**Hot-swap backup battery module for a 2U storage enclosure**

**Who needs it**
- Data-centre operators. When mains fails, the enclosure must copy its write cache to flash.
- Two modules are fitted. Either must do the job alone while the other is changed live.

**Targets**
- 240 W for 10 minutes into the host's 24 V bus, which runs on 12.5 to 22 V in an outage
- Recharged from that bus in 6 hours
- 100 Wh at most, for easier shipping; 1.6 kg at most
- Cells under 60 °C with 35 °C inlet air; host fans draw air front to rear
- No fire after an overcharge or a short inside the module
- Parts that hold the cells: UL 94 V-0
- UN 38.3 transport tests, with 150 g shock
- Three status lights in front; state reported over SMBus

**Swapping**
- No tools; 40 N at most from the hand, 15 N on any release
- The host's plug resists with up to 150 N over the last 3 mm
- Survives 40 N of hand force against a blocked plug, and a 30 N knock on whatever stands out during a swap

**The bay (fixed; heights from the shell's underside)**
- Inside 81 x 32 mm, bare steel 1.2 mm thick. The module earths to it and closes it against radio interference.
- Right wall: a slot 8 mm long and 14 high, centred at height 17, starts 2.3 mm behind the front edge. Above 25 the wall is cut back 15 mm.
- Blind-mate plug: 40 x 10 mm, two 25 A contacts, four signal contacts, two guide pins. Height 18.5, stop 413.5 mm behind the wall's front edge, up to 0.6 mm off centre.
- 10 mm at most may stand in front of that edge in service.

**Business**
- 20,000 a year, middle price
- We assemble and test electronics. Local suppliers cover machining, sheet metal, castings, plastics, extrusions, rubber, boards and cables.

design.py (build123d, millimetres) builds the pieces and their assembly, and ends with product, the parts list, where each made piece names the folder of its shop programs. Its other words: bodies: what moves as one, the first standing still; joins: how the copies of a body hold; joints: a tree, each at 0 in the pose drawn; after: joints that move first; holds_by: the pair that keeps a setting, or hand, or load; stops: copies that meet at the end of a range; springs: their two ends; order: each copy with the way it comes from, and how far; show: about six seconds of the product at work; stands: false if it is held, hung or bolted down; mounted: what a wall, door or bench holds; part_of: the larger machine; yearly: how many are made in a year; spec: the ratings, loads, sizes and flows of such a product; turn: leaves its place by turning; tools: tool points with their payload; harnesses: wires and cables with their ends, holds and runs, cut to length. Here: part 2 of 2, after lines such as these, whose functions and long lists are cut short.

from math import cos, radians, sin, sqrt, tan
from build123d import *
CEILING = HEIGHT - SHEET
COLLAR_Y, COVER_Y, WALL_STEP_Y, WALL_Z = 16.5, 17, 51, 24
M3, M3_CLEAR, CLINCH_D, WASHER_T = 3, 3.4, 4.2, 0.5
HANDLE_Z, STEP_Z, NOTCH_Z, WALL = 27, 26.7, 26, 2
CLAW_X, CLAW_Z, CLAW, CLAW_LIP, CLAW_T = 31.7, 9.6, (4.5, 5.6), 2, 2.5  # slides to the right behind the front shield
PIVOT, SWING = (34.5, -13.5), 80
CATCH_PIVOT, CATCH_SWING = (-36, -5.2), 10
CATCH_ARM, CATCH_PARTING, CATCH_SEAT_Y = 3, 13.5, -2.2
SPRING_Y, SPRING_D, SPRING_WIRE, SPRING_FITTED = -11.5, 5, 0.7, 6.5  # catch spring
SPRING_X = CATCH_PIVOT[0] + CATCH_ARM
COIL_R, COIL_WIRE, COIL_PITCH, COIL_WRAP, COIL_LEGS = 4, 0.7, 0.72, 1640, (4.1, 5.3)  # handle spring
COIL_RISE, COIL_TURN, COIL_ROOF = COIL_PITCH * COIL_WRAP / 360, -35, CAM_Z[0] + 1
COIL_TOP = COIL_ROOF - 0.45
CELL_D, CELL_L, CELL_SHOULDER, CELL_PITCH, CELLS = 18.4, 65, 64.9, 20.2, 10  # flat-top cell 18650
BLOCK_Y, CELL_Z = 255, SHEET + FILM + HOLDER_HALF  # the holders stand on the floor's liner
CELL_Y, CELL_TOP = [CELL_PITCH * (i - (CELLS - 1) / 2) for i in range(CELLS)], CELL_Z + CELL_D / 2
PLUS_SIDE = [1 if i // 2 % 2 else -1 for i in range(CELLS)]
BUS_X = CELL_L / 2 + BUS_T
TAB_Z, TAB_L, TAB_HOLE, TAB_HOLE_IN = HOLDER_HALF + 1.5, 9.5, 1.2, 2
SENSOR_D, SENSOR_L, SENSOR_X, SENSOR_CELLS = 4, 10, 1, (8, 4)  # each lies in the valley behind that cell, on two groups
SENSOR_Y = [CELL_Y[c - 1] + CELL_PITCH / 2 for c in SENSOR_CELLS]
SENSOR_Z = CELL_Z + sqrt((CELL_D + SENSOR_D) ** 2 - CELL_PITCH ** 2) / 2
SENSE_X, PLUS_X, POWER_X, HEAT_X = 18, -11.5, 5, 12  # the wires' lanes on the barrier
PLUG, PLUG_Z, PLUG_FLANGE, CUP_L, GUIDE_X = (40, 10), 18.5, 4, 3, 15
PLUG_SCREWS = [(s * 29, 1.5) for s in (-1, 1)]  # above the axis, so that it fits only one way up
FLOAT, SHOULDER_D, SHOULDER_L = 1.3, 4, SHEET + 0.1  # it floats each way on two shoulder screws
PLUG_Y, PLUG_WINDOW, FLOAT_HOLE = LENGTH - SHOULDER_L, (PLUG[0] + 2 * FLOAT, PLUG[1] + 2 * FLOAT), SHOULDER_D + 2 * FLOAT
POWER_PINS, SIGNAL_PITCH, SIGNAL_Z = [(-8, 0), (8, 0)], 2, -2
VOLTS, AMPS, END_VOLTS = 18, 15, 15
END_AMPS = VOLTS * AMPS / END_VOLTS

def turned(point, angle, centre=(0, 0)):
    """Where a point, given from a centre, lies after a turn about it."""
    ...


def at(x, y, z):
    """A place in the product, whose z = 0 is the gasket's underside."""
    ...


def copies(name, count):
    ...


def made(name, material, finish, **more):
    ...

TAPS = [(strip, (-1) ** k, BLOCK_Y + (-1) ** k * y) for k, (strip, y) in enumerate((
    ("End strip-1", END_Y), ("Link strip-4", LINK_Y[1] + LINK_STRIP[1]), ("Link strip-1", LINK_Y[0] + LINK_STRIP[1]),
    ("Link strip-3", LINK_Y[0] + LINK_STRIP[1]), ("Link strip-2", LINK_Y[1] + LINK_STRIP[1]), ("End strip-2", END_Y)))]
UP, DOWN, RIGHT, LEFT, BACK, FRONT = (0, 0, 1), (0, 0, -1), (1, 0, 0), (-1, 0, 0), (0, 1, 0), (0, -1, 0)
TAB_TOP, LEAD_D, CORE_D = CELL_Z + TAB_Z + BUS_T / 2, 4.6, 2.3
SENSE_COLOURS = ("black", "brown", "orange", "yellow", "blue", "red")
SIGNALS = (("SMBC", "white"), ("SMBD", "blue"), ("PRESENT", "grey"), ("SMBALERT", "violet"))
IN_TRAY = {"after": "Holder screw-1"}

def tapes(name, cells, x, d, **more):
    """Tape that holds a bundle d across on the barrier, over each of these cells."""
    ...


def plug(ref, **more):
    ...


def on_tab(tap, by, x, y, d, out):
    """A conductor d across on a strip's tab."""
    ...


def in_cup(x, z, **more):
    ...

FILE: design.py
def sleeved(*via):
    return {"via": via, "cover": "sleeve"}


# Rear connector and cell block get their leads on the bench; in the tray these are only taped and plugged, the cells last
HARNESSES = [
    {"name": "Host power", "after": "Rear connector-1",
     "ends": {"output": plug("J2", keyed="male plug"), "plus": in_cup(*POWER_PINS[0]), "minus": in_cup(*POWER_PINS[1])},
     "holds": {**tapes("a", (1, 5, 9), -POWER_X, LEAD_D, **IN_TRAY), **tapes("b", (1, 5, 9), POWER_X, LEAD_D, **IN_TRAY)},
     "runs": [["output", 45, "a1", 81, "a5", 81, "a9", 52, "plus"], ["output", 48, "b1", 81, "b5", 81, "b9", 52, "minus"]],
     "wires": [["PACK+", "output.2", "plus.1", "AWG12 red silicone", END_AMPS], ["PACK-", "output.1", "minus.1", "AWG12 black silicone", END_AMPS]]},
    {"name": "Host signals", "after": "Rear connector-1",
     "ends": {"bus": plug("J5"), "signals": in_cup(0, SIGNAL_Z, row=RIGHT, pitch=SIGNAL_PITCH)},
     "holds": tapes("s", (2, 6, 10), 0, 2.4, **IN_TRAY),
     "runs": [["bus", 135, at(-7, 68, 22), at(0, 150, 26), "s2", 81, "s6", 81, "s10", 32, "signals"]],
     "wires": [[net, f"bus.{i + 1}", f"signals.{i + 1}", f"AWG26 {colour}", 0.01] for i, (net, colour) in enumerate(SIGNALS)]},
    {"name": "Temperature", "after": "Cell barrier-1",
     "ends": {"heat": plug("J4"), **{f"ntc{i + 1}": {"on": f"Thermistor-{i + 1}", "by": "lead", "out": RIGHT, "row": BACK, "pitch": 1,
                                                    "at": at(SENSOR_X, BLOCK_Y + y, SENSOR_Z)} for i, y in enumerate(SENSOR_Y)}},
     "holds": tapes("t", (1, 3, 7), HEAT_X, 2),
     "runs": [["heat", 118, at(22, 68, 22), at(HEAT_X, 140, 25), "t1", 41, "t3", 81, "t7"],
              *[[hold, 37, at(HEAT_X, BLOCK_Y + y - 6, CELL_TOP + 1.5), at(HEAT_X - 1, BLOCK_Y + y, SENSOR_Z + 2), f"ntc{i + 1}"]
                for i, (hold, y) in enumerate(zip(("t7", "t3"), SENSOR_Y))]],
     "wires": [[net, f"heat.{i + 1}", f"ntc{i // 2 + 1}.{i % 2 + 1}", f"AWG28 {'black' if i % 2 else 'white'} PTFE", 0.001]
               for i, net in enumerate(("TS", "GND", "CELL_T", "GND"))]},
    {"name": "Cell leads", "after": "Ear sleeve-1",  # ultrasonic welds, made on an anvil before the end strips go onto the cells
     "ends": {"plug": plug("J1", keyed="female plug"),
              "minus": on_tab(0, "weld", 28, -2.5, CORE_D, (-0.3, -1)), "plus": on_tab(5, "weld", 28, -2.5, CORE_D, (-0.6, -0.8))},
     "holds": tapes("p", (2, 4, 7), PLUS_X, LEAD_D, after="Cell barrier-1"),
     "runs": [["plug", 56, "minus"], ["plug", 75, at(2, 142, 12), at(-9, 155, 21), "p2", 41, "p4", 61, "p7", 53, "plus"]],
     "wires": [["GND", "plug.1", "minus.1", "AWG12 black silicone", END_AMPS], ["BAT+", "plug.2", "plus.1", "AWG12 red silicone", END_AMPS]]},
    {"name": "Sense", "after": "Cell barrier-1",
     "ends": {"sense": plug("J3"), **{f"tap{k}": on_tab(k, "solder", BUS_X - TAB_L + TAB_HOLE_IN, 0, 1, (-0.8, -0.6)) for k in range(len(TAPS))}},
     "holds": {**tapes("r", (1, 3, 7), SENSE_X, 2.6), **tapes("l", (1, 3, 7), -SENSE_X, 2.6)},
     "runs": [sleeved("sense", 115, at(13, 68, 22), at(17, 140, 26), "r1", 41, "r3", 81, "r7"),
              sleeved("sense", 122, at(4, 68, 25), at(-17, 130, 25), "l1", 41, "l3", 81, "l7", 51, "tap5"),
              ["r1", 13, "tap0"], ["l3", 13, "tap1"], ["r3", 13, "tap2"], ["l7", 13, "tap3"], ["r7", 13, "tap4"]],
     "wires": [[f"CELL{k}", f"sense.{k + 1}", f"tap{k}.1", f"AWG26 {colour} PTFE", 0.05] for k, colour in enumerate(SENSE_COLOURS)]},
]

product = {
    "name": "Hot-swap lithium-ion backup battery module",
    "yearly": 20000,
    "part_of": "2U storage enclosure",
    "stands": False,
    "mounted": ["Tray-1"],
    "pieces": {
        **made("Tray", "galvanised steel DX51D", "zinc steel"),
        **made("Cover", "galvanised steel DX51D", "zinc steel"),
        **made("Finger strip", "stainless spring steel 301", "stainless steel", flexible=True),
        **made("Bezel", "PC-ABS V0", "black plastic"),
        **made("Handle", "zinc", "brass"),
        **made("Cam", "PA6-GF30", "black plastic"),
        **made("Catch", "PA6-GF30", "black plastic"),
        **made("Pin", "bolt steel 23MnB4", "blackened steel"),
        **made("Catch spring", "stainless steel 304", "stainless steel"),
        **made("Handle spring", "stainless spring steel 301", "stainless steel"),
        **made("Light pipe", "PC", "clear"),
        **made("Legend", "PC", "#26282e plastic"),
        **made("Cell holder", "PC-ABS V0", "black plastic"),
        **made("Link strip", "copper ETP", "nickel"),
        **made("End strip", "copper ETP", "nickel"),
        **made("Terminal ring", "vulcanised fibre", "#4f7a68 plastic"),
        **made("Lower liner", "PC V0", "black plastic"),
        **made("Upper liner", "PC V0", "black plastic"),
        **made("Side liner", "PC V0", "black plastic"),
        **made("Cell barrier", "vulcanised fibre", "#4f7a68 plastic"),
        **made("Foam pad", "foam", "dark grey plastic"),  # silicone foam of a V-0 grade
        **made("Slide pad", "PA6-GF30", "black plastic"),
        **made("Main board", "FR4", "green plastic"),
        "Cell": {"bought": "lithium-ion power cell 18650, 3.6 V 2 Ah 20 A, flat top, steel can", "finish": "#3fa56a plastic", "material": "steel", "grams": 45},
        "Thermistor": {"bought": "NTC thermistor 10k, epoxy probe 4 x 10 with leads", "finish": "black plastic", "material": "epoxy", "grams": 0.3},
        "EMI gasket": {"bought": "self-adhesive fabric-over-foam EMI profile 13 x 2.5, 80 long", "finish": "#77705f plastic",
                       "material": "foam", "grams": 1},
        "Rear connector": {"bought": "blind-mate drawer connector, 2 power contacts 25 A and 4 signal contacts, "
                                     "minus mates first and presence last, two guide sockets, brass M3 inserts",
                           "finish": "black plastic", "material": "PBT-GF30 V0", "grams": 10,
                           "threads": [{"male": False, "d": M3, "pitch": 0.5, "from": [x, 0, z], "to": [x, -PLUG_FLANGE, z]} for x, z in PLUG_SCREWS]},
        "Board standoff": {"bought": "STANDOFF M3x4"},
        "Holder standoff": {"bought": "STANDOFF M3x6"},
        "Cover nut": {"bought": "CLINCH M3"},
        "Cheek nut": {"bought": "CLINCH M3"},
        "Ear sleeve": {"bought": "knurled compression limiter M3, 5 x 3.2 x 6", "finish": "zinc steel", "material": "steel", "grams": 0.5},
        "Tie screw": {"bought": "TAPPING 2.2x9.5"},
        "Holder washer": {"bought": "ISO7089 M3"},
        # All machine screws carry a locking patch
        "Board screw": {"bought": "ISO7045 M3x5"},
        "Connector screw": {"bought": "hexalobular float-mount shoulder screw M3x4, shoulder 4 x 1.1, head 10", "finish": "zinc steel",
                            "material": "steel", "grams": 1.4,
                            "threads": [{"male": True, "d": M3, "pitch": 0.5, "from": [0, 0, -SHOULDER_L], "to": [0, 0, -SHOULDER_L - PLUG_FLANGE]}]},
        "Holder screw": {"bought": "ISO7045 M3x12"},
        "Bezel screw": {"bought": "hexalobular thread-forming screw for plastics 3x8", "finish": "zinc steel", "material": "steel", "grams": 0.6,
                        "threads": [{"male": True, "d": M3, "pitch": -1.3, "from": [0, 0, 0], "to": [0, 0, -8]}]},
        **{name: {"bought": f"wafer head hexalobular screw M3x{length}", "finish": "blackened steel", "material": "steel", "grams": 0.4,
                  "threads": [{"male": True, "d": M3, "pitch": 0.5, "from": [0, 0, 0], "to": [0, 0, -length]}]}
           for name, length in (("Side screw", 4), ("Cheek screw", 5))},
    },
    "bodies": {"frame": ["Tray-1"], "handle": ["Handle-1", "Cam-1"], "catch": ["Catch-1"]},  # the cam is keyed on the handle's hexagon
    "joins": [
        *[[c, "Tray-1", "weld"] for c in copies("Finger strip", 2)],  # spot welds between the jig holes
        *[[c, "Tray-1", "press"] for c in copies("Board standoff", 4) + copies("Holder standoff", 2) + copies("Cheek nut", 2)],
        *[[c, "Cover-1", "press"] for c in copies("Cover nut", 4)],
        *[[c, f"Cell holder-{2 - i % 2}", "press"] for i, c in enumerate(copies("Ear sleeve", 4))],  # knurled
        *[[c, "Bezel-1", "press"] for c in copies("Pin", 2)],  # knurled
        *[[strip, f"Cell-{i + 1}", "weld"] for k, (strip, _, _) in enumerate(TAPS) for i in range(CELLS) if i // 2 in (k - 1, k)],  # laser welds
        *[[ring, cell, "glue"] for ring, cell in zip(copies("Terminal ring", CELLS), copies("Cell", CELLS))],
        *[[c, "Upper liner-1", "glue"] for c in copies("Foam pad", 2)],
        *[[c, "Tray-1", "glue"] for c in copies("Slide pad", 2)],
        *[[f"Side liner-{i}", f"Cell holder-{i}", "glue"] for i in (1, 2)],
        *[[f"Thermistor-{i + 1}", f"Cell-{c + k}", "glue"] for i, c in enumerate(SENSOR_CELLS) for k in (0, 1)],  # bedded in thermal adhesive
        *[["Cell barrier-1", c, "glue"] for c in copies("Cell", CELLS)],
        ["Lower liner-1", "Tray-1", "glue"], ["Upper liner-1", "Cover-1", "glue"],
        ["Legend-1", "Bezel-1", "glue"], ["EMI gasket-1", "Tray-1", "glue"],
    ],
    "joints": [
        {"name": "catch", "type": "hinge", "on": "frame", "moves": "catch", "at": at(*CATCH_PIVOT, CATCH_PARTING), "axis": UP,
         "range": [0, CATCH_SWING]},
        {"name": "handle", "type": "hinge", "on": "frame", "moves": "handle", "at": at(*PIVOT, NOTCH_Z), "axis": UP,
         "range": [0, SWING], "after": {"catch": CATCH_SWING}, "holds_by": ["Catch-1", "Handle-1"]},
    ],
    "stops": [
        {"joint": "catch", "at": 0, "between": ["Catch-1", "Bezel-1"]},
        {"joint": "catch", "at": CATCH_SWING, "between": ["Catch-1", "Bezel-1"]},
        {"joint": "handle", "at": 0, "between": ["Handle-1", "Bezel-1"]},
        {"joint": "handle", "at": SWING, "between": ["Cam-1", "Bezel-1"]},
    ],
    "springs": [
        {"copy": "Catch spring-1", "from": ["frame", at(SPRING_X + SPRING_FITTED, SPRING_Y, CATCH_PARTING)],
         "to": ["catch", at(SPRING_X, SPRING_Y, CATCH_PARTING)]},
        {"copy": "Handle spring-1", "from": ["frame", at(*turned((-COIL_LEGS[1], COIL_R), COIL_WRAP + COIL_TURN, PIVOT), COIL_TOP - COIL_RISE)],
         "to": ["handle", at(*turned((COIL_LEGS[0], COIL_R), COIL_TURN, PIVOT), COIL_TOP)]},
    ],
    "harnesses": HARNESSES,
    "order": [
        {"put": ["Tray-1"]},
        {"put": ["Finger strip-1"], "from": LEFT, "travel": 10},
        {"put": ["Finger strip-2"], "from": RIGHT, "travel": 10},
        {"put": copies("Board standoff", 4) + copies("Holder standoff", 2), "from": DOWN, "travel": 12},
        {"put": ["Cheek nut-1"], "from": LEFT, "travel": 10},
        {"put": ["Cheek nut-2"], "from": RIGHT, "travel": 10},
        {"group": "front", "steps": [
            {"put": ["Bezel-1"]},
            {"put": ["Light pipe-1"], "from": BACK, "travel": 25},
            {"put": ["Legend-1"], "from": FRONT, "travel": 15},
            {"put": ["Catch spring-1"], "from": LEFT, "travel": 20},
            {"put": ["Catch-1"], "from": LEFT, "travel": 20},
            {"put": ["Pin-2"], "from": UP, "travel": 35},
            {"group": "cam", "steps": [{"put": ["Cam-1"]}, {"put": ["Handle spring-1"], "from": DOWN, "travel": 8}]},
            {"put": ["@cam"], "from": RIGHT, "travel": 20},
            {"put": ["Handle-1"], "from": UP, "travel": 35},
            {"put": ["Pin-1"], "from": UP, "travel": 35}]},
        {"put": ["@front"], "path": [[-CLAW_LIP, 0, 0], [0, -20, 0]]},
        {"put": copies("Bezel screw", 2), "path": [[0, 30, 0], [0, 0, 30]]},
        {"put": ["Lower liner-1"], "from": UP, "travel": 35},
        {"group": "outlet", "steps": [{"put": ["Rear connector-1"]}]},
        {"put": ["@outlet"], "path": [[0, -30, 0], [0, 0, 25]]},
        {"put": copies("Connector screw", 2), "from": BACK, "travel": 20},
        {"put": ["Main board-1"], "path": [[0, 2, 0], [0, 0, 4], [0, 23, 0], [0, 0, 30]]},
        {"put": copies("Board screw", 2), "from": UP, "travel": 35},
        {"group": "block", "steps": [
            {"put": ["Cell holder-1"]},
            *[step for i, side in enumerate(PLUS_SIDE) for step in (
                {"group": f"cell {i + 1}", "steps": [{"put": [f"Cell-{i + 1}"]},
                                                     {"put": [f"Terminal ring-{i + 1}"], "from": (side, 0, 0), "travel": 8}]},
                {"put": [f"@cell {i + 1}"], "from": LEFT, "travel": 70})],
            {"put": ["Cell holder-2"], "from": LEFT, "travel": 60},
            {"put": ["Tie screw-1"], "from": RIGHT, "travel": 20},
            {"put": ["Tie screw-2"], "from": LEFT, "travel": 20},
            {"put": copies("Ear sleeve", 4), "from": UP, "travel": 20},
            *[{"put": [strip for strip, s, _ in TAPS if s == side], "from": (side, 0, 0), "travel": 20} for side in (1, -1)],
            {"put": ["Side liner-1"], "from": RIGHT, "travel": 10},
            {"put": ["Side liner-2"], "from": LEFT, "travel": 10},
            {"put": copies("Thermistor", 2), "from": UP, "travel": 15},
            {"put": ["Cell barrier-1"], "from": UP, "travel": 10}]},
        {"put": ["@block"], "from": UP, "travel": 35},
        {"put": copies("Holder washer", 4), "from": UP, "travel": 35},
        {"put": copies("Holder screw", 4), "from": UP, "travel": 35},
        {"group": "lid", "steps": [
            {"put": ["Cover-1"]},
            {"put": copies("Cover nut", 4)[:2], "from": LEFT, "travel": 10},
            {"put": copies("Cover nut", 4)[2:], "from": RIGHT, "travel": 10},
            {"put": ["Upper liner-1"], "from": DOWN, "travel": 25},
            {"put": copies("Foam pad", 2), "from": DOWN, "travel": 25}]},
        # The lip is tucked in with the rear raised; the pads then come straight down
        {"put": ["@lid"], "turn": {"at": at(0, COLLAR_Y, CEILING), "axis": RIGHT, "angle": 3}, "path": [[0, 6, 0], [0, 0, 25]]},
        {"put": copies("Side screw", 4)[:2] + ["Cheek screw-1"], "from": RIGHT, "travel": 10},
        {"put": copies("Side screw", 4)[2:] + ["Cheek screw-2"], "from": LEFT, "travel": 10},
        {"put": ["EMI gasket-1"], "from": DOWN, "travel": 10},
        {"put": copies("Slide pad", 2), "from": DOWN, "travel": 10},
    ],
    "show": [
        {"move": {"catch": CATCH_SWING}, "seconds": 0.6},
        {"move": {"handle": SWING}, "seconds": 1.8},
        {"move": {"handle": 0}, "seconds": 1.8},
        {"move": {"catch": 0}, "seconds": 0.3},
        {"light": True, "seconds": 1.5},
    ],
    "spec": {
        "volts": VOLTS, "amps": AMPS, "watts": VOLTS * AMPS, "ka": 0.45, "watts_lost": 18, "cooling": "forced air from the host", "grams": 1400,
        "run_hours": 0.2,
        "mates": [["Cell-1", "cell 18650"], ["Cell holder-1", "cell holder 18650"], ["Cell holder-2", "cell holder 18650"]],
        "swap": {"pull": FRONT, "grip": "Handle-1", "release": "catch", "live": True, "tools": False},
        "loads": [{"joint": "handle", "newtons": 40}, {"joint": "catch", "newtons": 15},
                  {"on": "Rear connector-1", "newtons": 280, "way": FRONT, "at": at(0, PLUG_Y + 11, PLUG_Z)}],
    },
}
